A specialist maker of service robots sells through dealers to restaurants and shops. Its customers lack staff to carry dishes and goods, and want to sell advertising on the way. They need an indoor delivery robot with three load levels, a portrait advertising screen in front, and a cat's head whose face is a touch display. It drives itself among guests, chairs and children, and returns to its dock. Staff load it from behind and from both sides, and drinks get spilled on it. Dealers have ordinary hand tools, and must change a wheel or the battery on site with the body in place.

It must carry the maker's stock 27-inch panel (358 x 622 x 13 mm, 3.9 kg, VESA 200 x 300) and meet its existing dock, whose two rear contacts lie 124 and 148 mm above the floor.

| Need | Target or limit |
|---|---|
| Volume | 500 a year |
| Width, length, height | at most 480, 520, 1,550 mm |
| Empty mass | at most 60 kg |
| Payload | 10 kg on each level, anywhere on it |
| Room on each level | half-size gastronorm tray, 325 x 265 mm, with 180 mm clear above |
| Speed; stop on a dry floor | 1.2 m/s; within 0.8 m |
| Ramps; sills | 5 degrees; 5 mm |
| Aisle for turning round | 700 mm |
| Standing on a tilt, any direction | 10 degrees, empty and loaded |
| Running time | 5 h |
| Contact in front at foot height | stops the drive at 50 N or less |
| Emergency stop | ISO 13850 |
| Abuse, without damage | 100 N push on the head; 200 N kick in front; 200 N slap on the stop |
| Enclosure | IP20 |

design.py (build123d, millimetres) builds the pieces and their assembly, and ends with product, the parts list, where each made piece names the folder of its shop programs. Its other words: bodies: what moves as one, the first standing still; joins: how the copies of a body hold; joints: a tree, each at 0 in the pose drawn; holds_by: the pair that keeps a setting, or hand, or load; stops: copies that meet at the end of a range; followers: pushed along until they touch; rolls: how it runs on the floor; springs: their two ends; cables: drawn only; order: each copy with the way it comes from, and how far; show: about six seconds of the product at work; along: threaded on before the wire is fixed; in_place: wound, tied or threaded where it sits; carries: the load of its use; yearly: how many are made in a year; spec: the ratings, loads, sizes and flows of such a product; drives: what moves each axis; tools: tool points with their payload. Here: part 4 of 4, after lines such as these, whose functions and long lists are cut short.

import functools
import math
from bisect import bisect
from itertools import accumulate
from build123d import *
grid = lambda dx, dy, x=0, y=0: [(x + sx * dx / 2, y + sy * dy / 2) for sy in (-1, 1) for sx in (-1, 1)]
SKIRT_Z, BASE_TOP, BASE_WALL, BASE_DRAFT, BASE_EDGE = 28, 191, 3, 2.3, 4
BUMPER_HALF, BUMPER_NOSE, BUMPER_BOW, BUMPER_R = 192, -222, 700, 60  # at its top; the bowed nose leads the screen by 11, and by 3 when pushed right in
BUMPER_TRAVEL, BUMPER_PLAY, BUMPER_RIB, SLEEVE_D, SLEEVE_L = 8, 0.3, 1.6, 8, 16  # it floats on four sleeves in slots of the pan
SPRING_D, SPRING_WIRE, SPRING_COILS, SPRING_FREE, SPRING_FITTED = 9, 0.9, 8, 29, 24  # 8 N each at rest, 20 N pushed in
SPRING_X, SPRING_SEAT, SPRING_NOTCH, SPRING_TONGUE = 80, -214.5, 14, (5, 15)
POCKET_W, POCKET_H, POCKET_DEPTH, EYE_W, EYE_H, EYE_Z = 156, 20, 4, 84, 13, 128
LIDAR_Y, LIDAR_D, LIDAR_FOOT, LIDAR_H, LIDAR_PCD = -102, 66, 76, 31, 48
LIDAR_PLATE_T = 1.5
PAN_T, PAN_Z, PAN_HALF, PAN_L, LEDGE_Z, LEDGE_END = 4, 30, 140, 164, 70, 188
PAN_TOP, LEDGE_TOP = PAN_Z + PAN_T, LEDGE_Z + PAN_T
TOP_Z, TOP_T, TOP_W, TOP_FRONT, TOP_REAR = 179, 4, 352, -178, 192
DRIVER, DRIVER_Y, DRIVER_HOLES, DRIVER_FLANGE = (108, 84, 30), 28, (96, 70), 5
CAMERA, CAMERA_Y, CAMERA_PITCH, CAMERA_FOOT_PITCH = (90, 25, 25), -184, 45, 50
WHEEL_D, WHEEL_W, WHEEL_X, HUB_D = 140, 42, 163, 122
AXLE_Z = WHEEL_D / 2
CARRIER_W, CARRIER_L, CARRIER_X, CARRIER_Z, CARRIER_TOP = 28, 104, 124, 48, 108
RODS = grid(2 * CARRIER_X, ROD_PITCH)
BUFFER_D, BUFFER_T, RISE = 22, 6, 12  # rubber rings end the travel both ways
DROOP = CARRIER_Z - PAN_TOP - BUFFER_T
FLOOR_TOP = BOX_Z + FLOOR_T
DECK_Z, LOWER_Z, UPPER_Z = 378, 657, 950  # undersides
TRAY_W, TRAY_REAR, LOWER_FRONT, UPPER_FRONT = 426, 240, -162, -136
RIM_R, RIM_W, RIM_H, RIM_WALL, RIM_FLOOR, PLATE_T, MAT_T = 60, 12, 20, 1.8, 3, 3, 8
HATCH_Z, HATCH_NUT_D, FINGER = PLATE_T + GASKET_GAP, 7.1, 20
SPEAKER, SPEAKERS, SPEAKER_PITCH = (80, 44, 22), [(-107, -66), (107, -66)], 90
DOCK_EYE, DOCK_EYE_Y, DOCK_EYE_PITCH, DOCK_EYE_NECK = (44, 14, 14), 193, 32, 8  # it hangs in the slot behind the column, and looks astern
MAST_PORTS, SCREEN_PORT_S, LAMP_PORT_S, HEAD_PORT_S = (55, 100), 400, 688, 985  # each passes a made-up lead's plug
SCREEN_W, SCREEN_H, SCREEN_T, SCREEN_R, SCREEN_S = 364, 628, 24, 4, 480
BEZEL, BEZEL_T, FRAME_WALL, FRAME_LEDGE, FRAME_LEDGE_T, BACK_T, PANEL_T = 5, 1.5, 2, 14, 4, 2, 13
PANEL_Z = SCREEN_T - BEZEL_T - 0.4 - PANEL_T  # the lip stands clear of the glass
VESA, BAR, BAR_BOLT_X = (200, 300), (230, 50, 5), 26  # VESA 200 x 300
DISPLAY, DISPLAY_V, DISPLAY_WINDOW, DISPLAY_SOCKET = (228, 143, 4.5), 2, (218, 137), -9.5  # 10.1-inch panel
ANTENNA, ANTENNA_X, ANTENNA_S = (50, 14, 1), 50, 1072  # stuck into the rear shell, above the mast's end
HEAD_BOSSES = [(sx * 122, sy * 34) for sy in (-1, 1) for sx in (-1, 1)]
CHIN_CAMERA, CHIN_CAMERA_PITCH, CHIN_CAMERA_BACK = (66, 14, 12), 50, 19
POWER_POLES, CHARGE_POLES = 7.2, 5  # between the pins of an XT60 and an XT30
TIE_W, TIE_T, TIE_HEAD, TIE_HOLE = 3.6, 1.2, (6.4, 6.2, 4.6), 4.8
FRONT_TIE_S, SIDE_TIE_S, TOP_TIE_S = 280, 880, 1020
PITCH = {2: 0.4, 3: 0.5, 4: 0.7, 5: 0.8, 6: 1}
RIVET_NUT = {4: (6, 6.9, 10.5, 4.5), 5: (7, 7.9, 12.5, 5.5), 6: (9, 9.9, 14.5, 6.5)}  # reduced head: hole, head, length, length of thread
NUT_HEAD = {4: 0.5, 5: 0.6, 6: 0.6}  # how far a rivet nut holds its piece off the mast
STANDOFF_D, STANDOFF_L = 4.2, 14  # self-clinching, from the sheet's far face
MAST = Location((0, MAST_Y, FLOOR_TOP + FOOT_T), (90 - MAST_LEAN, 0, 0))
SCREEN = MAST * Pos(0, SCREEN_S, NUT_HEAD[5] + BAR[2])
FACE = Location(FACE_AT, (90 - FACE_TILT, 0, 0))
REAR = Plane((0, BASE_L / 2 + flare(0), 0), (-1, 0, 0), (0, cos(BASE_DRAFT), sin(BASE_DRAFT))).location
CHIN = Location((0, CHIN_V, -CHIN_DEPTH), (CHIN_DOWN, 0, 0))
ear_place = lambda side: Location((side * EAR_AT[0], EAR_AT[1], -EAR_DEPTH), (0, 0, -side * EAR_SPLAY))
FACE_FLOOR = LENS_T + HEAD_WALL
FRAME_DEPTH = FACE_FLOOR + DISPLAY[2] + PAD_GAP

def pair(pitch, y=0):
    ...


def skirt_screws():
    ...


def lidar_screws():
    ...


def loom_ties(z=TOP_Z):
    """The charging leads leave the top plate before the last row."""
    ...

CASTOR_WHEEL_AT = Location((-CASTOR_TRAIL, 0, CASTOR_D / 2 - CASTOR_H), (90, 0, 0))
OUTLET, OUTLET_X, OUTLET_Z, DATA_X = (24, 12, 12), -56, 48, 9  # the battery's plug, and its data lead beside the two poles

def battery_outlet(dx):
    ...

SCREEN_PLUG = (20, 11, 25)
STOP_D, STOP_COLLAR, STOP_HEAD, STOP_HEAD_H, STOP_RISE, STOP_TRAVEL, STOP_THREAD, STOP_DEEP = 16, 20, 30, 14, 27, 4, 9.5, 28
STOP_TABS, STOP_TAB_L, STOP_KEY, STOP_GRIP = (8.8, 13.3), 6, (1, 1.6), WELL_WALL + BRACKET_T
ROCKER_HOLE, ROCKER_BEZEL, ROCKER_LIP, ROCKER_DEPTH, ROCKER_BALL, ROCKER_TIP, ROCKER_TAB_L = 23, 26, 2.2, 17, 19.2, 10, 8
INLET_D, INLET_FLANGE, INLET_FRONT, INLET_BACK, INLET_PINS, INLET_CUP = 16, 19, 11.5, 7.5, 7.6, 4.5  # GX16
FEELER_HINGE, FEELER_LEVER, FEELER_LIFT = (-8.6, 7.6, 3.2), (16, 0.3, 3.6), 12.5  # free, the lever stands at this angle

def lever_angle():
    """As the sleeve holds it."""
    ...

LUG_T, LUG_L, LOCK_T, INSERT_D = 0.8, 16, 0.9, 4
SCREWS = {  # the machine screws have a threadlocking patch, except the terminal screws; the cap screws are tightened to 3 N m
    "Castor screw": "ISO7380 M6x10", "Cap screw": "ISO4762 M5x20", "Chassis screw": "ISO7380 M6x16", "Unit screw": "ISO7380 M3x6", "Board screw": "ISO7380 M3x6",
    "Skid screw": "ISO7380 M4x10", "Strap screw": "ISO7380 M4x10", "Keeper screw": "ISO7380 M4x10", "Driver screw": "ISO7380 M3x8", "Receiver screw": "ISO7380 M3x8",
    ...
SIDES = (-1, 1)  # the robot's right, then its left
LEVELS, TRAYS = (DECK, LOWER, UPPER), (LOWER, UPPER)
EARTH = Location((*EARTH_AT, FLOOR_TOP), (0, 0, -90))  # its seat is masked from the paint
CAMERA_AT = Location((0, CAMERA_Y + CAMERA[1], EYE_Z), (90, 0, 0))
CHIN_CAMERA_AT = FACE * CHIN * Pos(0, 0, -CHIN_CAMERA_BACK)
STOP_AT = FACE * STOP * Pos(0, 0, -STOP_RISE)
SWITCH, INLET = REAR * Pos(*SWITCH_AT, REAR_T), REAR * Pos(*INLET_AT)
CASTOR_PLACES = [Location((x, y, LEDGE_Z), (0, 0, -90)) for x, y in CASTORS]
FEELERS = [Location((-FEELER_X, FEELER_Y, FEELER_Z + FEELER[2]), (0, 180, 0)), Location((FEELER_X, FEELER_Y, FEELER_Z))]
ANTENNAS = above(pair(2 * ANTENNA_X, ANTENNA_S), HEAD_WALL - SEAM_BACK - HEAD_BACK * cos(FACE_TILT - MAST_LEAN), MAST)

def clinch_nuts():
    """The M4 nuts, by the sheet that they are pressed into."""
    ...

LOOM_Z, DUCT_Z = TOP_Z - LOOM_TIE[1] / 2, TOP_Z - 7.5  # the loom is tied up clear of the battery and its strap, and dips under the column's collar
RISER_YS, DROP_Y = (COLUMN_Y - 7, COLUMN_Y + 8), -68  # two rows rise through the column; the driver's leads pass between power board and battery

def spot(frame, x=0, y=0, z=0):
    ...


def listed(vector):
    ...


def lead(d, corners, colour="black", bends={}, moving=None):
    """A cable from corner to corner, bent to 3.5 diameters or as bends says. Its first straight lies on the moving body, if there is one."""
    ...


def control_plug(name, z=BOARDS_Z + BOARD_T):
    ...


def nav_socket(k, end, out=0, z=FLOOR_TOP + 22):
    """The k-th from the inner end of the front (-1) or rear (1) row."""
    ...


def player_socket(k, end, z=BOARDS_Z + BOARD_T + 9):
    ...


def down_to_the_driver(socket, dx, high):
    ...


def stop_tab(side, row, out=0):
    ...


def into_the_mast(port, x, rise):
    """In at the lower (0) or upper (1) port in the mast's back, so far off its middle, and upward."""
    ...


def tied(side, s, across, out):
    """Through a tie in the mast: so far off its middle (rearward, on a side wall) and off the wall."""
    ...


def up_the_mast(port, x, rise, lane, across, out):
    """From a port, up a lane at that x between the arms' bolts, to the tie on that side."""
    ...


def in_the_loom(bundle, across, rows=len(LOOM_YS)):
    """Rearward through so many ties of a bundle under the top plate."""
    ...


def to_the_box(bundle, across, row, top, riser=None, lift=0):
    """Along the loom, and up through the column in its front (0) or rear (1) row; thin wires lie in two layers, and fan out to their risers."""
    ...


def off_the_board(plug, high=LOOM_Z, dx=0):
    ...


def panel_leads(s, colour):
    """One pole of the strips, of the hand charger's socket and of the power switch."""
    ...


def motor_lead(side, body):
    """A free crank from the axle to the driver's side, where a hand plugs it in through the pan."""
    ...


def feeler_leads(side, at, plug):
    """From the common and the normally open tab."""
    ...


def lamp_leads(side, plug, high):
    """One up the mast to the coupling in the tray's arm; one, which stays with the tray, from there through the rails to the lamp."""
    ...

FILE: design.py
def cables():
    socket_z, under = FLOOR_TOP + 22, HEAD_PORT_S - 45
    poles, plug_end = list(zip(SIDES, ("black", "red"))), PANEL_Z - 4 - SCREEN_PLUG[2]
    to_the_face = lambda x: [spot(MAST, x, under, -33), *[spot(FACE, x, DISPLAY_V + DISPLAY_SOCKET, z) for z in (-84, -FACE_FLOOR - DISPLAY[2] - 11)]]
    to_the_board = lambda plug, high: [control_plug(plug, high), control_plug(plug)]
    return [
        *[lead(4.5, [*off_the_board("battery", 150, dx := s * POWER_POLES / 2), *in_the_loom("battery", 2.4 + 2.7 * s), (*battery_outlet(dx)[:2], LOOM_Z), battery_outlet(dx)], colour) for s, colour in poles],
        *[lead(4.5, [*off_the_board("driver", 130, dx := -s * POWER_POLES / 2), *down_to_the_driver("supply", dx, 130)], colour) for s, colour in poles],
        lead(3, [*off_the_board("driver logic", 112), *down_to_the_driver("logic", -4, 112)], "yellow"),
        *[wire for pole in poles for wire in panel_leads(*pole)],
        motor_lead(-1, "right carrier"), motor_lead(1, "left carrier"),
        *[wire for s, at, hand in zip(SIDES, FEELERS, HANDS) for wire in feeler_leads(s, at, hand + " feeler")],
        lead(4, [*down_to_the_driver("logic", 5, LOOM_Z)[::-1], *to_the_box("signals", -5.5, 1, 282), *to_the_board("driver", 282)], "violet"),
        lead(3, [(p := battery_outlet(DATA_X)), (*p[:2], DUCT_Z), (22, p[1], DUCT_Z), (22, RISER_YS[0], DUCT_Z), (22, RISER_YS[0], 276), *to_the_board("battery", 276)], "violet"),
        lead(3, [(0, DOCK_EYE_Y, FLOOR_TOP + 1), (0, DOCK_EYE_Y, 262), *to_the_board("dock", 262)], "grey"),
        lead(4, [spot(CAMERA_AT), (0, -138, EYE_Z), (6, DROP_Y, LOOM_Z), *to_the_box("signals", -1.5, 0, socket_z), nav_socket(0, 1, 24), nav_socket(0, 1)]),
        lead(4, [(5, LIDAR_Y, BASE_TOP + LIDAR_PLATE_T), (5, LIDAR_Y, DUCT_Z), (12, DROP_Y, DUCT_Z), *to_the_box("signals", 2.5, 0, socket_z), (12, nav_socket(0, -1, 26)[1], socket_z), nav_socket(0, -1, 26), nav_socket(0, -1)]),
        lead(4, [*off_the_board("navigation"), *to_the_box("supplies", -5.4, 1, 288), nav_socket(1, 1, 30, 288), nav_socket(1, 1, 30), nav_socket(1, 1)], "red"),
        lead(4, [*off_the_board("player"), *to_the_box("supplies", -0.5, 1, 296), player_socket(0, 1, 296), player_socket(0, 1)], "red"),
        lead(5, [*off_the_board("control"), *to_the_box("supplies", 4.9, 1, 270), *to_the_board("supply", 270)], "red"),
        lead(2.6, [spot(EARTH, LUG_L - 4, 0, 2.3), (p := spot(EARTH, LUG_L + 7, 0, 2.3)), (p.X, p.Y, 270), player_socket(4, 1, 270), player_socket(4, 1)], "green"),
        lead(3, [control_plug("serial"), control_plug("serial", 302), nav_socket(2, 1, 28, 302), nav_socket(2, 1, 28), nav_socket(2, 1)], "grey"),
        lead(4, [nav_socket(1, -1), nav_socket(1, -1, 26), nav_socket(1, -1, 26, 284), player_socket(0, -1, 284), player_socket(0, -1)], "blue"),
        *[lead(1.6, [Vector(p) + Vector(s, -s) for p in (player_socket(k, -1), player_socket(k, -1, high), (*at, high), (*at, FLOOR_TOP + SPEAKER[2]))], colour)
          for k, high, at in zip((3, 4), (312, 280), SPEAKERS) for s, colour in poles],
        lead(5, [player_socket(1, -1), player_socket(1, -1, 292), *into_the_mast(0, 0, -6), *tied(0, FRONT_TIE_S, 0, 2.5), spot(MAST, 0, SCREEN_PORT_S - 50, -33), spot(MAST, 0, SCREEN_PORT_S, -33), spot(SCREEN, 0, SCREEN_PORT_S - SCREEN_S, plug_end)]),
        lead(4, [player_socket(2, -1), player_socket(2, -1, 286), *up_the_mast(0, 7, 0, 17, 0.5, 2.5), *to_the_face(4)]),
        lead(3, [player_socket(2, 1), player_socket(2, 1, 300), *up_the_mast(0, 2, 6, 13, -3, 1.5), *to_the_face(-4)], "grey"),
        lead(4, [nav_socket(2, -1), nav_socket(2, -1, 26), nav_socket(2, -1, 26, 294), *up_the_mast(0, -7, 0, -17, -1, 2.5), spot(MAST, 0, under, -14.5), *[spot(MAST, 0, HEAD_PORT_S - 7, 14.5 * s) for s in SIDES], spot(CHIN_CAMERA_AT, z=-22), spot(CHIN_CAMERA_AT)]),
        *[lead(1.8, [nav_socket(k, -1), nav_socket(k, -1, 26), nav_socket(k, -1, 26, 326), *up_the_mast(1, s * 8, 0, s * 21, 3.5, 1), *tied(s, TOP_TIE_S, 1.5, 1), spot(at, -s * 20, -12, 8), spot(at, -s * 20, 0, 1.5), spot(at, 0, 0, ANTENNA[2])])
          for k, s, at in zip((4, 3), SIDES, ANTENNAS)],
        *[lead(1.5, [*off_the_board("stop", dx=2.5 * (n := s + row / 2)), *to_the_box("signals", 6 + 0.75 * s, 1, 332, 15 + 2 * n, 0.75 * row), *up_the_mast(1, 2 * n, -6, s * 13 + row, 3.5, 3.45 + 0.75 * row),
                     *tied(s, TOP_TIE_S, 0.75 * row - 0.95, 1), stop_tab(s, row, 14), stop_tab(s, row)], "yellow") for s in SIDES for row in SIDES],
        *lamp_leads(-1, "right lamp", 338), *lamp_leads(1, "left lamp", 342),
    ]


# ---- The product

WHITE, ORANGE, GREY, BLACK = "#f4f4f4", "#f7941d", "#454545", "#151515"
STEEL, STAINLESS, SHEET, EXTRUSION = "mild steel S235", "stainless steel 303", "aluminium 5052-H32", "aluminium 6063-T6"
MADE = [  # material, finish, pieces
    (STEEL, "zinc steel", ["Chassis pan", "Top plate", "Battery strap", "Battery keeper", "Camera bracket", "Axle cap", "Switch plate", "Plug cover", "Head frame", "Head stay"]),
    (STEEL, WHITE + " paint", ["Box floor", "Box wall", "Mast", "Mast foot", "Gusset", "Lower tray arm", "Upper tray arm"]),
    (STEEL, BLACK + " paint", ["Lidar plate"]),
    (STAINLESS, "stainless steel", ["Slot post"]),
    ("hardened shaft steel", "ground steel", ["Guide rod"]),
    ("aluminium 6061-T6", "aluminium", ["Axle carrier", "Stop post", "Battery skid", "Pillar", "Deck pillar"]),
    (SHEET, "aluminium", ["Deck hatch"]),
    (SHEET, GREY + " paint", ["Deck plate", "Lower tray plate", "Upper tray plate"]),
    (SHEET, BLACK + " paint", ["Screen back", "Screen bar"]),
    (EXTRUSION, GREY + " paint", ["Deck side rail", "Deck end rail", "Tray side rail", "Lamp rail", "Tray rear rail", "Tray front rail"]),
    (EXTRUSION, "#262626 paint", ["Screen side rail", "Screen end rail"]),
    ("brass C260", "nickel", ["Charge strip"]),
    ("spring steel", "blackened steel", ["Spring", "Wheel spring"]),
    ("ABS", WHITE + " plastic", ["Base shell", "Bumper", "Cable column", "Head front"]),
    ("ABS V0", "#262626 plastic", ["Service panel"]),
    ("ABS", "#f2c500 plastic", ["Stop well"]),
    ("ABS", ORANGE + " plastic", ["Left corner strip", "Right corner strip", "Rim corner", "Left ear", "Right ear"]),
    ("ABS", "#555555 plastic", ["Head rear"]),
    ("ABS", "#727272 plastic", ["Brow"]),
    ("ABS", "#262626 plastic", ["Sensor surround"]),
    ("PC", "#a8f4f4 plastic", ["Lamp lens"]),
    ("acrylic", "#050505 plastic", ["Face lens", "Chin window"]),
    ("foam", "#3a3a3a plastic", ["Deck mat", "Lower tray mat", "Upper tray mat", "Display pad", "Battery cushion", "Hatch gasket", "Port seal"]),
    ("rubber NBR", "black rubber", ["Buffer"]),
    ("FR4", "green plastic", ["Power board", "Control board", "Lamp board"]),
]
HUB_MOTOR = "hub servo motor 5.5 inch, 24 V 150 W, 5 N m, with Hall sensors and encoder"
CASTOR = "swivel castor, top plate 60 x 60, 50 x 20 rubber, 40 kg"
STOP_BUTTON = "keyed emergency stop 16 mm with a fluted 30 mm head, twist release, 2 NC, for panels to 4 mm"
ROCKER = "round rocker switch, hole 23, on-off, 16 A 250 V"
MICROSWITCH = "lever microswitch 20 x 10, changeover, 5 A, solder tabs"
GX16 = "GX16 panel socket with its nut, 2 poles, 7 A"


def bought(name, material, finish, grams, threads=(), **more):
    return {"bought": name, "material": material, "finish": finish, "grams": grams, **({"threads": list(threads)} if threads else {}), **more}


def thread(d, start, end, at=(0, 0), male=False, pitch=None):
    return {"male": male, "d": d, "pitch": pitch or PITCH[d], "from": [*at, start], "to": [*at, end]}


def rivet_nut(d, grams):
    end = NUT_HEAD[d] - RIVET_NUT[d][2]
    return bought(f"blind rivet nut M{d}, reduced head, sheet 0.5-3, steel", "zinc steel", "zinc steel", grams, [thread(d, end + RIVET_NUT[d][3], end)])


def copies(name, first, last=None, step=1):
    """Copies first to last; with first alone, so many from the first on."""
    return [f"{name}-{k}" for k in (range(first, last + 1, step) if last else range(1, first + 1))]


def put(names, way=(0, 0, 1), travel=30):
    return {"put": [names] if isinstance(names, str) else names, "from": listed(way), "travel": travel}


def group(name, steps, way=(0, 0, 1), travel=30):
    return [{"group": name, "steps": steps}, put("@" + name, way, travel)]


def axis(frame, way=(0, 0, 1)):
    return spot(frame, *way) - frame.position


UNDER, FORWARD, BACKWARD = (0, 0, -1), (0, -1, 0), (0, 1, 0)
MAST_UP, MAST_OUT, FACE_OUT, REAR_OUT = axis(MAST, (0, 1, 0)), axis(MAST), axis(FACE), axis(REAR)
HANDS, STRIPS = ("right", "left"), ["Right corner strip-1", "Left corner strip-1"]
CASTOR_NAMES = ("front right", "front left", "rear right", "rear left")
BUMPER_COPIES = ["Bumper-1", *[name for part in ("sleeve", "washer", "screw") for name in copies("Bumper " + part, 4)]]
carrier_copies = lambda k: [f"Axle carrier-{k}", f"Axle cap-{k}", f"Hub motor stator-{k}", f"Buffer-{k + 4}", *copies("Linear ball bush", 2 * k - 1, 2 * k), *copies("Cap screw", 4 * k - 3, 4 * k)]
wheel_copies = lambda k: [f"{name}-{k}" for name in ("Hub motor rotor", "Hub motor magnets", "Hub motor inner bearing", "Hub motor outer bearing", "Tyre")]


def pressed_nuts():
    """The copies of the M4 clinch nut in each sheet."""
    counts = [0, *accumulate(map(len, clinch_nuts().values()))]
    return {sheet: copies("Clinch nut", first + 1, last) for sheet, first, last in zip(clinch_nuts(), counts, counts[1:])}


NUTS_IN = pressed_nuts()
TIES = {"Top plate-1": copies("Loom tie", len(loom_ties())), "Mast-1": copies("Mast tie", 3) + copies("Wire tie", 2)}  # looped loosely first, and drawn tight once the leads are in
PRESSED = {
    **NUTS_IN, "Chassis pan-1": copies("Castor nut", 16) + copies("Standoff", 6), "Box floor-1": copies("Standoff", 7, 14),
    "Lidar plate-1": copies("Bay nut", 2), "Deck plate-1": copies("Hatch nut", 12), "Base shell-1": copies("Panel insert", 2),  # the inserts go in hot
}


def carrier(k):
    """It is lowered over its two rods."""
    return group(f"{HANDS[k - 1]} carrier", [put(f"Axle carrier-{k}"), put(copies("Linear ball bush", 2 * k - 1, 2 * k), UNDER, 65), put(f"Buffer-{k + 4}")], travel=140)


def feeler(k):
    return group(f"{HANDS[k - 1]} feeler", [put(f"Switch plate-{k}"), put([f"Bumper switch-{k}", f"Bumper switch lever-{k}"]), put(copies("Switch screw", 2 * k - 1, 2 * k), travel=15)])


def wheel(k):
    """It goes in from below, and is then plugged into the driver through the pan's notch, which its cover closes; it is changed that way with all other covers on."""
    return [put([f"Hub motor stator-{k}", *wheel_copies(k)], UNDER, 120), put(f"Axle cap-{k}", UNDER, 50), put(copies("Cap screw", 4 * k - 3, 4 * k), UNDER, 50),
            put(f"Plug cover-{k}", UNDER, 50), put(copies("Plug cover screw", 2 * k - 1, 2 * k), UNDER, 15)]


def rim(name, sides, rear, fronts, corners, plate, screws):
    """Two sides with their corners are pushed onto the rear and front rails; the plate comes from below."""
    side = lambda k, rear_corner, front_corner: [put(sides[k]), put(rear_corner, BACKWARD, 12), put(front_corner, FORWARD, 12)]
    stubs = len(fronts) > 1
    return [*side(0, *corners[:2]), put([rear, fronts[0]], (1, 0, 0), 12),
            *group(name + " side", side(1, corners[3], corners[2]) + ([put(fronts[1], (-1, 0, 0), 12)] if stubs else []), (1, 0, 0), 12), put(plate, UNDER), put(screws, UNDER, 15)]


def tray(k, name, sides):
    return [*rim(name, sides, f"Tray rear rail-{k}", copies("Tray front rail", 2 * k - 1, 2 * k), copies("Rim corner", 4 * k + 1, 4 * k + 4), f"{name} plate-1", copies("Rail screw", 10 * k - 1, 10 * k + 8)),
            *group(name + " arm", [put(f"{name} arm-1"), put(NUTS_IN[f"{name} arm-1"], UNDER, 10)], UNDER), put(copies("Tray screw", 6 * k - 5, 6 * k), travel=15), put(f"{name} mat-1")]


product = {
    "name": "Delivery robot with advertising screen",
    "yearly": 500,
    "pieces": {
        **{name: {"folder": name.lower().replace(" ", "_"), "material": material, "finish": finish} for material, finish, names in MADE for name in names},
        **{name: {"bought": standard} for name, standard in SCREWS.items()},
        "Skirt screw": {"bought": SCREWS["Skirt screw"], "finish": "stainless steel"},
        "Washer": {"bought": "ISO7089 M4"},
        "Lock washer": bought("spring lock washer M4, DIN 127 B, 4.1 x 7.6 x 0.9", "spring steel", "zinc steel", 0.2),
        "Bumper washer": bought("mudguard washer M4, 4.3 x 15 x 1.25", "steel", "zinc steel", 1.6),
        "Bumper sleeve": bought("round spacer M4 x 16, bore 4.3, outside 8, nylon", "PA6", WHITE + " plastic", 0.6),
        "Panel insert": {"bought": f"INSERT M3x{BASE_WALL}"},
        "Hatch nut": {"bought": f"STANDOFF M4x{HATCH_Z}"},
        "Standoff": {"bought": f"STANDOFF M3x{STANDOFF_L}"},
        **{name: {"bought": f"CLINCH M{d}"} for name, d in (("Bay nut", 3), ("Clinch nut", 4), ("Castor nut", 6))},
        **{name: rivet_nut(d, grams) for name, d, grams in (("Neck nut", 4, 1.1), ("Mast nut", 5, 1.6), ("Arm nut", 6, 3.4))},
        "Hub motor stator": bought(HUB_MOTOR, "steel", "steel", 790),
        "Hub motor rotor": bought(HUB_MOTOR, "aluminium", "#8a8a8a paint", 540),
        "Hub motor magnets": bought(HUB_MOTOR, "steel", "nickel", 200),
        "Hub motor inner bearing": bought(HUB_MOTOR, "steel", "steel", 37),
        "Hub motor outer bearing": bought(HUB_MOTOR, "steel", "steel", 17),
        "Tyre": bought(HUB_MOTOR, "rubber", "black rubber", 200),
        "Castor plate": bought(CASTOR, "steel", "zinc steel", 86),
        "Castor fork": bought(CASTOR, "steel", "zinc steel", 93),
        "Castor wheel": bought(CASTOR, "rubber", "black rubber", 33),
        "Linear ball bush": bought("linear ball bush 12 x 21 x 57, long, 657 N", "bearing steel", "ground steel", 80),
        "Battery": bought("LiFePO4 battery pack 25.6 V 20 Ah, 30 A, 230 x 200 x 80, with 40 A fuse, protection board, thermistor and charge gauge, one socket for power and CAN", "ABS", "#2a5db0 plastic", 5400),
        "Motor driver": bought("two-channel hub servo driver 24 V, 2 x 15 A, CAN, own logic supply and stop input, shorts the windings when its supply drops", "aluminium", BLACK + " paint", 420,
                               [thread(3, 0, DRIVER_FLANGE, at) for at in grid(*DRIVER_HOLES)]),
        "Lidar": bought("2D time-of-flight lidar, 360 degrees, 25 m, 5 V 2 W, USB", "PC", BLACK + " plastic", 165, [thread(3, 0, 6, (x, y - LIDAR_Y)) for x, y in lidar_screws()]),
        "Depth camera": bought("stereo depth camera 90 x 25 x 25, USB 5 V 3 W", "aluminium", BLACK + " paint", 75, [thread(3, 0, 6, at) for at in pair(CAMERA_PITCH)]),
        "Chin camera": bought("depth camera module 66 x 14 x 12, USB 5 V 2 W", "aluminium", BLACK + " paint", 22, [thread(3, 0, 6, at) for at in pair(CHIN_CAMERA_PITCH)]),
        "Navigation computer": bought("fanless embedded computer 12 V 20 W, Wi-Fi and 4G with SMA antenna sockets", "aluminium", GREY + " paint", 680),
        "Antenna": bought("self-adhesive antenna for Wi-Fi and 4G, 50 x 14, with 1.5 m of coax", "FR4", BLACK + " plastic", 2),
        "Dock receiver": bought("infrared docking receiver with two eyes, 3.3 V 5 mA", "PC", BLACK + " plastic", 9, [thread(3, 0, -6, at) for at in pair(DOCK_EYE_PITCH)]),
        "Media player": bought("Android signage board 12 V 8 W, two display outputs, 2 x 10 W amplifier", "FR4", "#1d4f91 plastic", 110),
        "Speaker": bought("boxed loudspeaker 8 ohm 10 W, 80 x 44", "ABS", BLACK + " plastic", 70),
        "Advertising panel": bought("27 inch LCD panel 1920 x 1080 with cover glass, 12 V 20 W", "glass", "#b8dfc8 plastic", 3900, [thread(4, BACK_T, BACK_T + 9, at) for at in grid(*VESA)]),
        "Face display": bought("10.1 inch LCD 1280 x 800 with capacitive touch sensor for a 2 mm cover, driver board and USB touch controller, 5 V 3 W", "glass", BLACK + " plastic", 340),
        "Stop button body": bought(STOP_BUTTON, "PA6", BLACK + " plastic", 5, [thread(STOP_D, -STOP_GRIP, -STOP_THREAD, male=True, pitch=1)]),
        "Stop button head": bought(STOP_BUTTON, "PC", "#e0302a plastic", 6),
        "Stop button nut": bought(STOP_BUTTON, "PA6", BLACK + " plastic", 1.5, [thread(STOP_D, -STOP_GRIP, -STOP_GRIP - 3.9, pitch=1)]),
        "Stop button contacts": bought(STOP_BUTTON, "PA6", BLACK + " plastic", 5),
        "Power switch": bought(ROCKER, "PA6", BLACK + " plastic", 6),
        "Power switch rocker": bought(ROCKER, "PA6", BLACK + " plastic", 2.5),
        "Bumper switch": bought(MICROSWITCH, "PBT", BLACK + " plastic", 1.6),
        "Bumper switch lever": bought(MICROSWITCH, "stainless steel 301", "stainless steel", 0.15),
        "Charger socket": bought(GX16, "zinc", "nickel", 11.7, [thread(INLET_D, 0, INLET_FRONT, male=True, pitch=1)]),
        "Charger socket nut": bought(GX16, "brass", "nickel", 1.4, [thread(INLET_D, 0, 2, pitch=1)]),
        "Lead bush": bought("silicone rubber sleeve, bore 3, wall 1, 6 long", "silicone", "black rubber", 0.1),
        "Lamp coupling": bought("JST SM plug and receptacle, 2 poles, 3 A", "PA6", BLACK + " plastic", 1.2),
        "Grommet": bought("rubber grommet for a 30 mm hole, 30 x 24, 1.5 mm panel", "rubber", "black rubber", 4.1, flexible=True),
        "Lamp grommet": bought("rubber grommet, blind, for a 30 mm hole, 30 x 24, 1.5 mm panel", "rubber", "black rubber", 4.6, flexible=True),
        "Drain sleeve": bought("silicone rubber sleeve, bore 9, wall 1.5, 10 long", "silicone", "black rubber", 0.6),
        **{name: bought(f"nylon cable tie, {TIE_W} wide, {length} long, 180 N, closed through two holes", "pa66", "natural white nylon", grams) for name, length, grams in (("Loom tie", 200, 1), ("Mast tie", 300, 1.4), ("Wire tie", 140, 0.7))},
        "Push-on terminal": bought("fully insulated push-on receptacle 6.3 x 0.8, crimped, 1.5 mm2", "brass", "#c0281e plastic", 1.1),
        "Earth terminal": bought("tinned copper crimp lug M3, uninsulated, 2.5 mm2", "copper", "tin", 0.9),
        "Ring terminal": bought("tinned copper crimp lug M4, uninsulated, 2.5 mm2", "copper", "tin", 1),
    },
    "bodies": {
        "frame": ["Chassis pan-1"],
        **{f"{hand} carrier": carrier_copies(k) for k, hand in enumerate(HANDS, 1)},
        **{f"{hand} wheel": wheel_copies(k) for k, hand in enumerate(HANDS, 1)},
        **{f"{name} {part}": [f"Castor {part}-{k}"] for k, name in enumerate(CASTOR_NAMES, 1) for part in ("fork", "wheel")},
        "bumper": BUMPER_COPIES,
        **{f"{hand} lever": [f"Bumper switch lever-{k}"] for k, hand in enumerate(HANDS, 1)},
        "stop head": ["Stop button head-1"],
        "rocker": ["Power switch rocker-1"],
    },
    "joins": [
        *[[f"Linear ball bush-{k}", f"Axle carrier-{(k + 1) // 2}", "glue"] for k in range(1, 5)],  # retaining compound
        *[[name, sheet, "press"] for sheet, names in PRESSED.items() for name in names],  # clinched after coating
        *[[name, "Mast-1", "crimp"] for name in copies("Arm nut", 8) + copies("Mast nut", 8) + ["Neck nut-1"]],  # upset behind the wall by the riveter
        *[[f"Axle cap-{k}", f"Hub motor stator-{k}", "clamp"] for k in (1, 2)],
        ["Box wall-1", "Box floor-1", "weld"], ["Mast-1", "Mast foot-1", "weld"],  # TIG; the wall in stitches
        *[[f"Gusset-{k}", other, "weld"] for k in (1, 2) for other in ("Mast-1", "Mast foot-1")],
        *[[name, "Mast-1", "snap"] for name in [*copies("Grommet", 4), "Lamp grommet-1"]],
        *[[name, wall, "tie"] for wall, names in TIES.items() for name in names],
        *[[name, "Power switch-1", "press"] for name in copies("Push-on terminal", 2)],
        *[["Drain sleeve-1", name, "glue"] for name in ("Mast foot-1", "Box floor-1")],  # bedded in sealant
        ["Power switch-1", "Service panel-1", "snap"], ["Brow-1", "Sensor surround-1", "glue"],
        ["Deck mat-1", "Deck hatch-1", "rests"], ["Face display-1", "Face lens-1", "glue"],  # optically bonded
        *[[name, "Deck plate-1", "glue"] for name in copies("Deck side rail", 2) + copies("Deck end rail", 2) + copies("Rim corner", 4)],  # bedded in sealant
        *[[name, "Base shell-1", "glue"] for name in STRIPS],
        *[[f"{name}-{k}", f"Lamp rail-{k}", "glue"] for k in (1, 2) for name in ("Lamp lens", "Lamp board")],
        *[[name, "Head front-1", "glue"] for name in ("Chin window-1", "Right ear-1", "Left ear-1")],
        *[[name, "Chassis pan-1", "glue"] for name in copies("Buffer", 4)],
        *[[f"Buffer-{k + 4}", f"Axle carrier-{k}", "glue"] for k in (1, 2)],
        # The rest are stuck on with double-sided tape, which isn't drawn
        *[[name, "Head front-1", "glue"] for name in ("Face lens-1", "Face display-1")],
        *[[f"{name} mat-1", f"{name} plate-1", "glue"] for name in ("Lower tray", "Upper tray")],
        *[[name, "Head frame-1", "glue"] for name in copies("Display pad", 2)],
        *[[f"Battery cushion-{k}", f"Battery keeper-{k}", "glue"] for k in (1, 2)],
        ["Hatch gasket-1", "Deck plate-1", "glue"], ["Port seal-1", "Mast-1", "glue"],
        *[[f"{name}-{k}", other, "glue"] for k in (1, 2) for name, other in (("Antenna", "Head rear-1"), ("Lamp coupling", "Upper tray arm-1"), ("Lead bush", "Upper tray plate-1"))],
    ],
    "joints": [
        *[{"name": f"{hand} suspension", "type": "slide", "on": "frame", "moves": f"{hand} carrier", "at": [s * CARRIER_X, 0, AXLE_Z], "axis": [0, 0, 1], "range": [-DROOP, RISE], "holds_by": "load"} for s, hand in zip(SIDES, HANDS)],
        *[{"name": f"{hand} drive", "type": "hinge", "on": f"{hand} carrier", "moves": f"{hand} wheel", "at": [s * WHEEL_X, 0, AXLE_Z], "axis": [1, 0, 0]} for s, hand in zip(SIDES, HANDS)],
        *[{"name": f"{name} swivel", "type": "hinge", "on": "frame", "moves": f"{name} fork", "at": listed(at.position), "axis": [0, 0, 1]} for name, at in zip(CASTOR_NAMES, CASTOR_PLACES)],
        *[{"name": f"{name} roll", "type": "hinge", "on": f"{name} fork", "moves": f"{name} wheel", "at": listed((at * CASTOR_WHEEL_AT).position), "axis": [1, 0, 0]} for name, at in zip(CASTOR_NAMES, CASTOR_PLACES)],
        {"name": "bump", "type": "slide", "on": "frame", "moves": "bumper", "at": [0, BUMPER_NOSE, LEDGE_TOP], "axis": list(BACKWARD), "range": [0, BUMPER_TRAVEL]},
        *[{"name": f"{hand} feeler", "type": "hinge", "on": "frame", "moves": f"{hand} lever", "at": listed(spot(at, *FEELER_HINGE)), "axis": listed(axis(at)), "range": [0, round(FEELER_LIFT - lever_angle(), 1)]} for hand, at in zip(HANDS, FEELERS)],
        {"name": "stop", "type": "slide", "on": "frame", "moves": "stop head", "at": listed(STOP_AT.position), "axis": listed(-axis(STOP_AT)), "range": [0, STOP_TRAVEL], "holds_by": ["Stop button head-1", "Stop button body-1"]},
        {"name": "power", "type": "hinge", "on": "frame", "moves": "rocker", "at": listed(SWITCH.position), "axis": listed(axis(SWITCH, (-1, 0, 0))), "range": [0, 2 * ROCKER_TIP], "holds_by": ["Power switch rocker-1", "Power switch-1"]},
    ],
    "stops": [
        *[{"joint": f"{hand} suspension", "at": -DROOP, "between": [f"Axle carrier-{k}", f"Buffer-{k}"]} for k, hand in enumerate(HANDS, 1)],
        *[{"joint": f"{hand} suspension", "at": RISE, "between": [f"Buffer-{k + 4}", f"Stop post-{k}"]} for k, hand in enumerate(HANDS, 1)],
        {"joint": "bump", "at": 0, "between": ["Bumper sleeve-1", "Chassis pan-1"]}, {"joint": "bump", "at": BUMPER_TRAVEL, "between": ["Bumper-1", "Chassis pan-1"]},
    ],
    "followers": [{"joint": f"{hand} feeler", "between": [f"Bumper switch lever-{k}", f"Bumper sleeve-{k}"], "toward": 1} for k, hand in enumerate(HANDS, 1)],
    "springs": [
        *[{"copy": f"Spring-{k}", "from": ["bumper", [x, y, LEDGE_Z + PAN_T / 2]], "to": ["frame", [x, y + SPRING_FITTED, LEDGE_Z + PAN_T / 2]]} for k, (x, y) in enumerate(pair(2 * SPRING_X, SPRING_SEAT), 1)],
        *[{"copy": f"Wheel spring-{k}", "from": [f"{HANDS[x > 0]} carrier", [x, y, CARRIER_TOP]], "to": ["frame", [x, y, TOP_Z]]} for k, (x, y) in enumerate(RODS, 1)],
    ],
    "drives": [{"joint": f"{hand} drive", "by": [f"Hub motor stator-{k}", f"Hub motor rotor-{k}"], "rated": 5, "peak": 13, "speed": 980} for k, hand in enumerate(HANDS, 1)],  # 1.2 m/s
    "rolls": {"along": [0, -1, 0], "wheels": [[f"{hand} drive", f"Tyre-{k}"] for k, hand in enumerate(HANDS, 1)] + [[f"{name} roll", f"Castor wheel-{k}"] for k, name in enumerate(CASTOR_NAMES, 1)]},
    "tools": [{"on": f"{name} mat-1", "at": [0, (level[1] + level[2]) / 2, level[3] + PLATE_T + MAT_T], "payload_kg": 10} for name, level in zip(("Deck", "Lower tray", "Upper tray"), LEVELS)],
    "carries": [{"on": [name], "newtons": 100} for name in ("Deck hatch-1", "Lower tray plate-1", "Upper tray plate-1")],
    # Rails. Battery, 25.6 V, 30 A, with a 40 A fuse inside: from its plug, XT60 leads go to the power board, and a CAN lead tells the control board its charge, current and heat. From the power board:
    #   drive rail 25.6 V, 30 A peak: 30 A fuse, two DC relays in series, XT60 leads to the motor driver (15 A a channel), and one lead through each
    #     hollow axle with the motor's three phases, its Hall sensors and its encoder;
    #   logic rail 25.6 V, 5 A: 7.5 A fuse and the rear rocker switch; it feeds the stop circuit, the driver's logic and three converters:
    #   12 V, 3 A for the navigation computer, whose USB leads feed and read the lidar, the depth camera and the chin camera; two coax leads reach its antennas in the head;
    #   12 V, 5 A for the media player, whose leads feed the advertising panel, the face display and both speakers, and read the face's touch sensor;
    #   5 V, 1 A for the control board (inertial sensor, CAN to driver and battery, serial line to the computer, dock receiver, both tray lamps);
    #   charging, 29.2 V, 5 A: the rear strips or the hand charger's socket, each by an XT30 and a diode that leaves it dead, then a 7.5 A fuse. The strips' voltage is read.
    # Stop: each of the button's two contacts (yellow wires) feeds the coil of one relay and an input of the control board, and the first also the driver's stop input.
    #   The driver brakes to a halt in 1 s, while a capacitor holds each relay. After 1.25 s (1.4 at the most) each channel's own timer, a comparator
    #   on the power board, switches its coil off whatever the control board does; both relays open, and the driver shorts the windings.
    #   The control board closes them only after a reset on the face: the first precharges the driver through a resistor, then the second closes.
    #   The drive rail's voltage between these steps shows a welded contact. The computers stay on.
    # The bumper holds its two switches (white wires) closed, in series on an input of the control board; if either opens, that stops the wheels and lets it only back away.
    #   Within 0.3 m of anything it creeps at 0.1 m/s, and so halts (at 1.2 m/s2) within the 6.7 of travel that are left.
    # The green wire ties the box to the circuit's ground.
    "cables": cables(),
    "order": [
        put("Chassis pan-1"), put(copies("Castor nut", 16), travel=10), put(copies("Standoff", 6), UNDER, 20), put(copies("Buffer", 4)),
        put(copies("Guide rod", 4)), put(copies("Rod screw", 4), UNDER, 20), *carrier(1), *carrier(2), put(copies("Wheel spring", 4), travel=80),
        *[put([f"Castor {part}-{k}" for part in ("plate", "fork", "wheel")], UNDER, 80) for k in range(1, 5)],
        put(copies("Castor screw", 16), UNDER, 15),
        put(copies("Pillar", 4)), put(copies("Chassis screw", 4), UNDER, 20),
        put("Power board-1"), put(copies("Board screw", 6), travel=15), put("Motor driver-1"), put(copies("Driver screw", 4), UNDER, 15),
        *feeler(1), *feeler(2), put(copies("Washer", 5, 8), UNDER), put(copies("Switch plate screw", 4), UNDER, 15),
        *group("skids", [put("Battery keeper-1"), put(["Battery cushion-1", *copies("Battery skid", 2)], BACKWARD), put(copies("Keeper screw", 2), FORWARD, 15)]), put(copies("Skid screw", 4), UNDER, 15),
        *group("strap", [put("Battery strap-1"), put(NUTS_IN["Battery strap-1"], travel=10)]), put(copies("Strap screw", 2), UNDER, 15),

        *group("top plate", [
            put("Top plate-1"), put(copies("Slot post", 8)), put(copies("Post screw", 8), UNDER, 15), put(copies("Stop post", 2), UNDER), put(copies("Rod screw", 9, 10), travel=20),
            {"put": TIES["Top plate-1"], "in_place": "tied"},
            *group("camera", [put("Camera bracket-1"), put(NUTS_IN["Camera bracket-1"], UNDER, 10), put("Depth camera-1", FORWARD), put(copies("Camera screw", 2), BACKWARD, 15)], UNDER),
            put(copies("Bracket screw", 2), travel=15)], travel=80),
        put(copies("Chassis screw", 5, 8) + copies("Rod screw", 5, 8), travel=20),  # they draw the plate down on the springs; the rods are tightened last, as the carriers have spaced them
        *group("shell", [put("Base shell-1"), put(copies("Panel insert", 2), REAR_OUT, 10)], travel=210), *[put(f"Skirt screw-{k}", axis(at), 15) for k, at in enumerate(skirt_screws(), 1)],
        put(copies("Spring", 2), FORWARD), put("Bumper-1", FORWARD, 125), *[put(copies("Bumper " + part, 4), UNDER, 30) for part in ("sleeve", "washer", "screw")],
        put(STRIPS), *wheel(1), *wheel(2),
        *group("lidar", [put("Lidar plate-1"), put(copies("Bay nut", 2), BACKWARD, 10), put("Lidar-1"), put(copies("Lidar screw", 4), UNDER, 15)]), put(copies("Cover screw", 4), travel=20),
        put("Sensor surround-1", FORWARD), put(copies("Bay screw", 2), FORWARD, 15), put("Brow-1", FORWARD),
        put("Battery-1", BACKWARD, 270), *group("rear keeper", [put("Battery keeper-2"), put("Battery cushion-2", FORWARD)], BACKWARD, 50), put(copies("Keeper screw", 3, 4), BACKWARD, 50),
        *group("service panel", [
            put("Service panel-1"), put(copies("Charge strip", 2), REAR_OUT), put(copies("Washer", 4), -REAR_OUT), put(copies("Contact screw", 4), -REAR_OUT, 15),
            *[put(copies(name, 2), -REAR_OUT, 15) for name in ("Ring terminal", "Lock washer", "Terminal screw")], put("Charger socket-1", -REAR_OUT), put("Charger socket nut-1", REAR_OUT, 15),
            put(["Power switch-1", "Power switch rocker-1"], REAR_OUT, 35), put(copies("Push-on terminal", 2), -REAR_OUT, 15)], BACKWARD, 50),
        put(copies("Panel screw", 4), REAR_OUT, 15), put("Cable column-1"),
        *group("box", [
            put("Box floor-1"), put("Box wall-1"), put(copies("Standoff", 7, 14), UNDER, 20), put(copies("Deck pillar", 4), travel=160), put(copies("Pillar screw", 4), UNDER, 15),
            put("Dock receiver-1", UNDER), put(copies("Receiver screw", 2), travel=15),
            *group("mast", [
                put("Mast foot-1"), put("Mast-1"), put(copies("Gusset", 2)), put(copies("Mast nut", 8), MAST_OUT, 15), put(["Neck nut-1", *copies("Grommet", 2)], -MAST_OUT, 15),
                *[put(copies("Arm nut", 4 * k - 3, 4 * k), (s, 0, 0), 20) for k, s in enumerate(SIDES, 1)]], travel=160),
            put(copies("Foot bolt", 4), UNDER, 15), put("Drain sleeve-1", UNDER, 15)]),
        put(copies("Post screw", 9, 12) + copies("Foot screw", 4), travel=20),
        *group("deck", rim("Deck", copies("Deck side rail", 2), "Deck end rail-1", ["Deck end rail-2"], copies("Rim corner", 4), "Deck plate-1", copies("Rail screw", 8)) + [put(copies("Hatch nut", 12), UNDER, 10)], MAST_UP, 920),
        put(copies("Deck screw", 4), travel=15), put("Hatch gasket-1", MAST_UP, 920), put("Lamp grommet-1", -MAST_OUT, 15), put([*copies("Grommet", 3, 4), "Port seal-1"], MAST_OUT, 15),
        {"put": TIES["Mast-1"], "in_place": "tied"},
        put(["Navigation computer-1", "Earth terminal-1", *copies("Speaker", 2)], travel=180), put(copies("Unit screw", 9), travel=15),  # through the hatch
        put(["Media player-1", "Control board-1"], travel=180), put(copies("Board screw", 7, 14), travel=15),
        {"put": ["Deck hatch-1"], "path": [[0, 0, 17], [0, 80, 0]]}, put(copies("Hatch screw", 12), travel=15), put("Deck mat-1", MAST_UP, 60),
        *group("lower tray", tray(1, "Lower tray", copies("Tray side rail", 2)), BACKWARD, 60),
        *group("upper tray", tray(2, "Upper tray", copies("Lamp rail", 2)) + [put(f"{name}-{k}", (s, 0, 0), 15) for k, s in enumerate(SIDES, 1) for name in ("Lamp board", "Lamp lens")] + [put(copies(name, 2), UNDER) for name in ("Lead bush", "Lamp coupling")], BACKWARD, 60),
        put(copies("Arm bolt", 4), (-1, 0, 0), 25), put(copies("Arm bolt", 5, 8), (1, 0, 0), 25),
        *group("head frame", [
            put("Head frame-1"), put(NUTS_IN["Head frame-1"], FACE_OUT, 10), put("Chin camera-1", axis(CHIN_CAMERA_AT)), put(copies("Camera screw", 3, 4), -axis(CHIN_CAMERA_AT), 15), put(copies("Display pad", 2), FACE_OUT),
            put("Stop well-1", axis(STOP_AT)), put(["Stop button body-1", "Stop button head-1"], axis(STOP_AT)), put("Stop button nut-1", -axis(STOP_AT), 15), put("Stop button contacts-1", -axis(STOP_AT), 15),
            *group("stay", [put("Head stay-1"), put(NUTS_IN["Head stay-1"], -FACE_OUT, 10)], -FACE_OUT), put(copies("Stay screw", 2), FACE_OUT, 15)], MAST_OUT),
        put(copies("Head bolt", 4), MAST_OUT, 50),
        *group("face", [
            put("Head front-1"), put("Face display-1", -FACE_OUT, 80), put("Face lens-1", FACE_OUT), put("Chin window-1", axis(FACE * CHIN), 15),
            *[put(name, axis(FACE * ear_place(s), (0, 1, 0)), 40) for s, name in zip(SIDES, ("Right ear-1", "Left ear-1"))], put(copies("Ear screw", 2), -FACE_OUT, 15)], FACE_OUT, 90),
        put(copies("Frame screw", 4), -FACE_OUT, 15), *group("rear shell", [put("Head rear-1"), put(copies("Antenna", 2), MAST_OUT)], -FACE_OUT, 90),
        put(copies("Head screw", 4), -FACE_OUT, 90), put("Neck screw-1", -MAST_OUT, 20),
        put(copies("Screen bar", 2), MAST_OUT), put(copies("Bar screw", 4), MAST_OUT, 25),
        *group("screen", [
            put("Advertising panel-1"), *[put(f"Screen side rail-{k}", (s, 0, 0)) for k, s in enumerate(SIDES, 1)], *[put(f"Screen end rail-{k}", MAST_UP * s) for k, s in enumerate(SIDES, 1)],
            put("Screen back-1", -MAST_OUT), put(copies("Back screw", 10), -MAST_OUT, 15)], MAST_OUT, 40),
        put(copies("VESA screw", 4), -MAST_OUT, 15),
    ],
    "show": [
        {"light": True, "seconds": 0.5},
        {"move": {"roll": 900}, "seconds": 2},
        {"move": {"bump": BUMPER_TRAVEL}, "seconds": 0.3},
        {"move": {"bump": 0, **{f"{name} swivel": 180 for name in CASTOR_NAMES}}, "seconds": 0.8},
        {"move": {"roll": 0}, "seconds": 2},
        {"move": {"stop": STOP_TRAVEL}, "seconds": 0.4},
    ],
    "spec": {
        "size": [TRAY_W, None, 1400], "grams": 50000,
        "volts": 25.6, "watts": 400, "ip": 20, "run_hours": 5,
        "loads": [  # a slap on the stop button, a kick, a push that would tip the robot, and a tray's whole load on its far edge
            {"on": "Stop button head-1", "newtons": 200, "way": listed(-axis(STOP_AT))},
            {"on": "Bumper-1", "newtons": 200, "way": list(BACKWARD), "at": [0, BUMPER_NOSE, LEDGE_Z]},
            {"on": "Head frame-1", "newtons": 100, "way": list(BACKWARD), "at": listed(spot(FACE, *HEAD_BOSSES[-1], -FRAME_DEPTH))},
            {"on": "Lower tray plate-1", "newtons": 100, "way": list(UNDER), "at": [0, TRAY_REAR - RIM_W, LOWER_Z + PLATE_T]},
        ],
    },
}
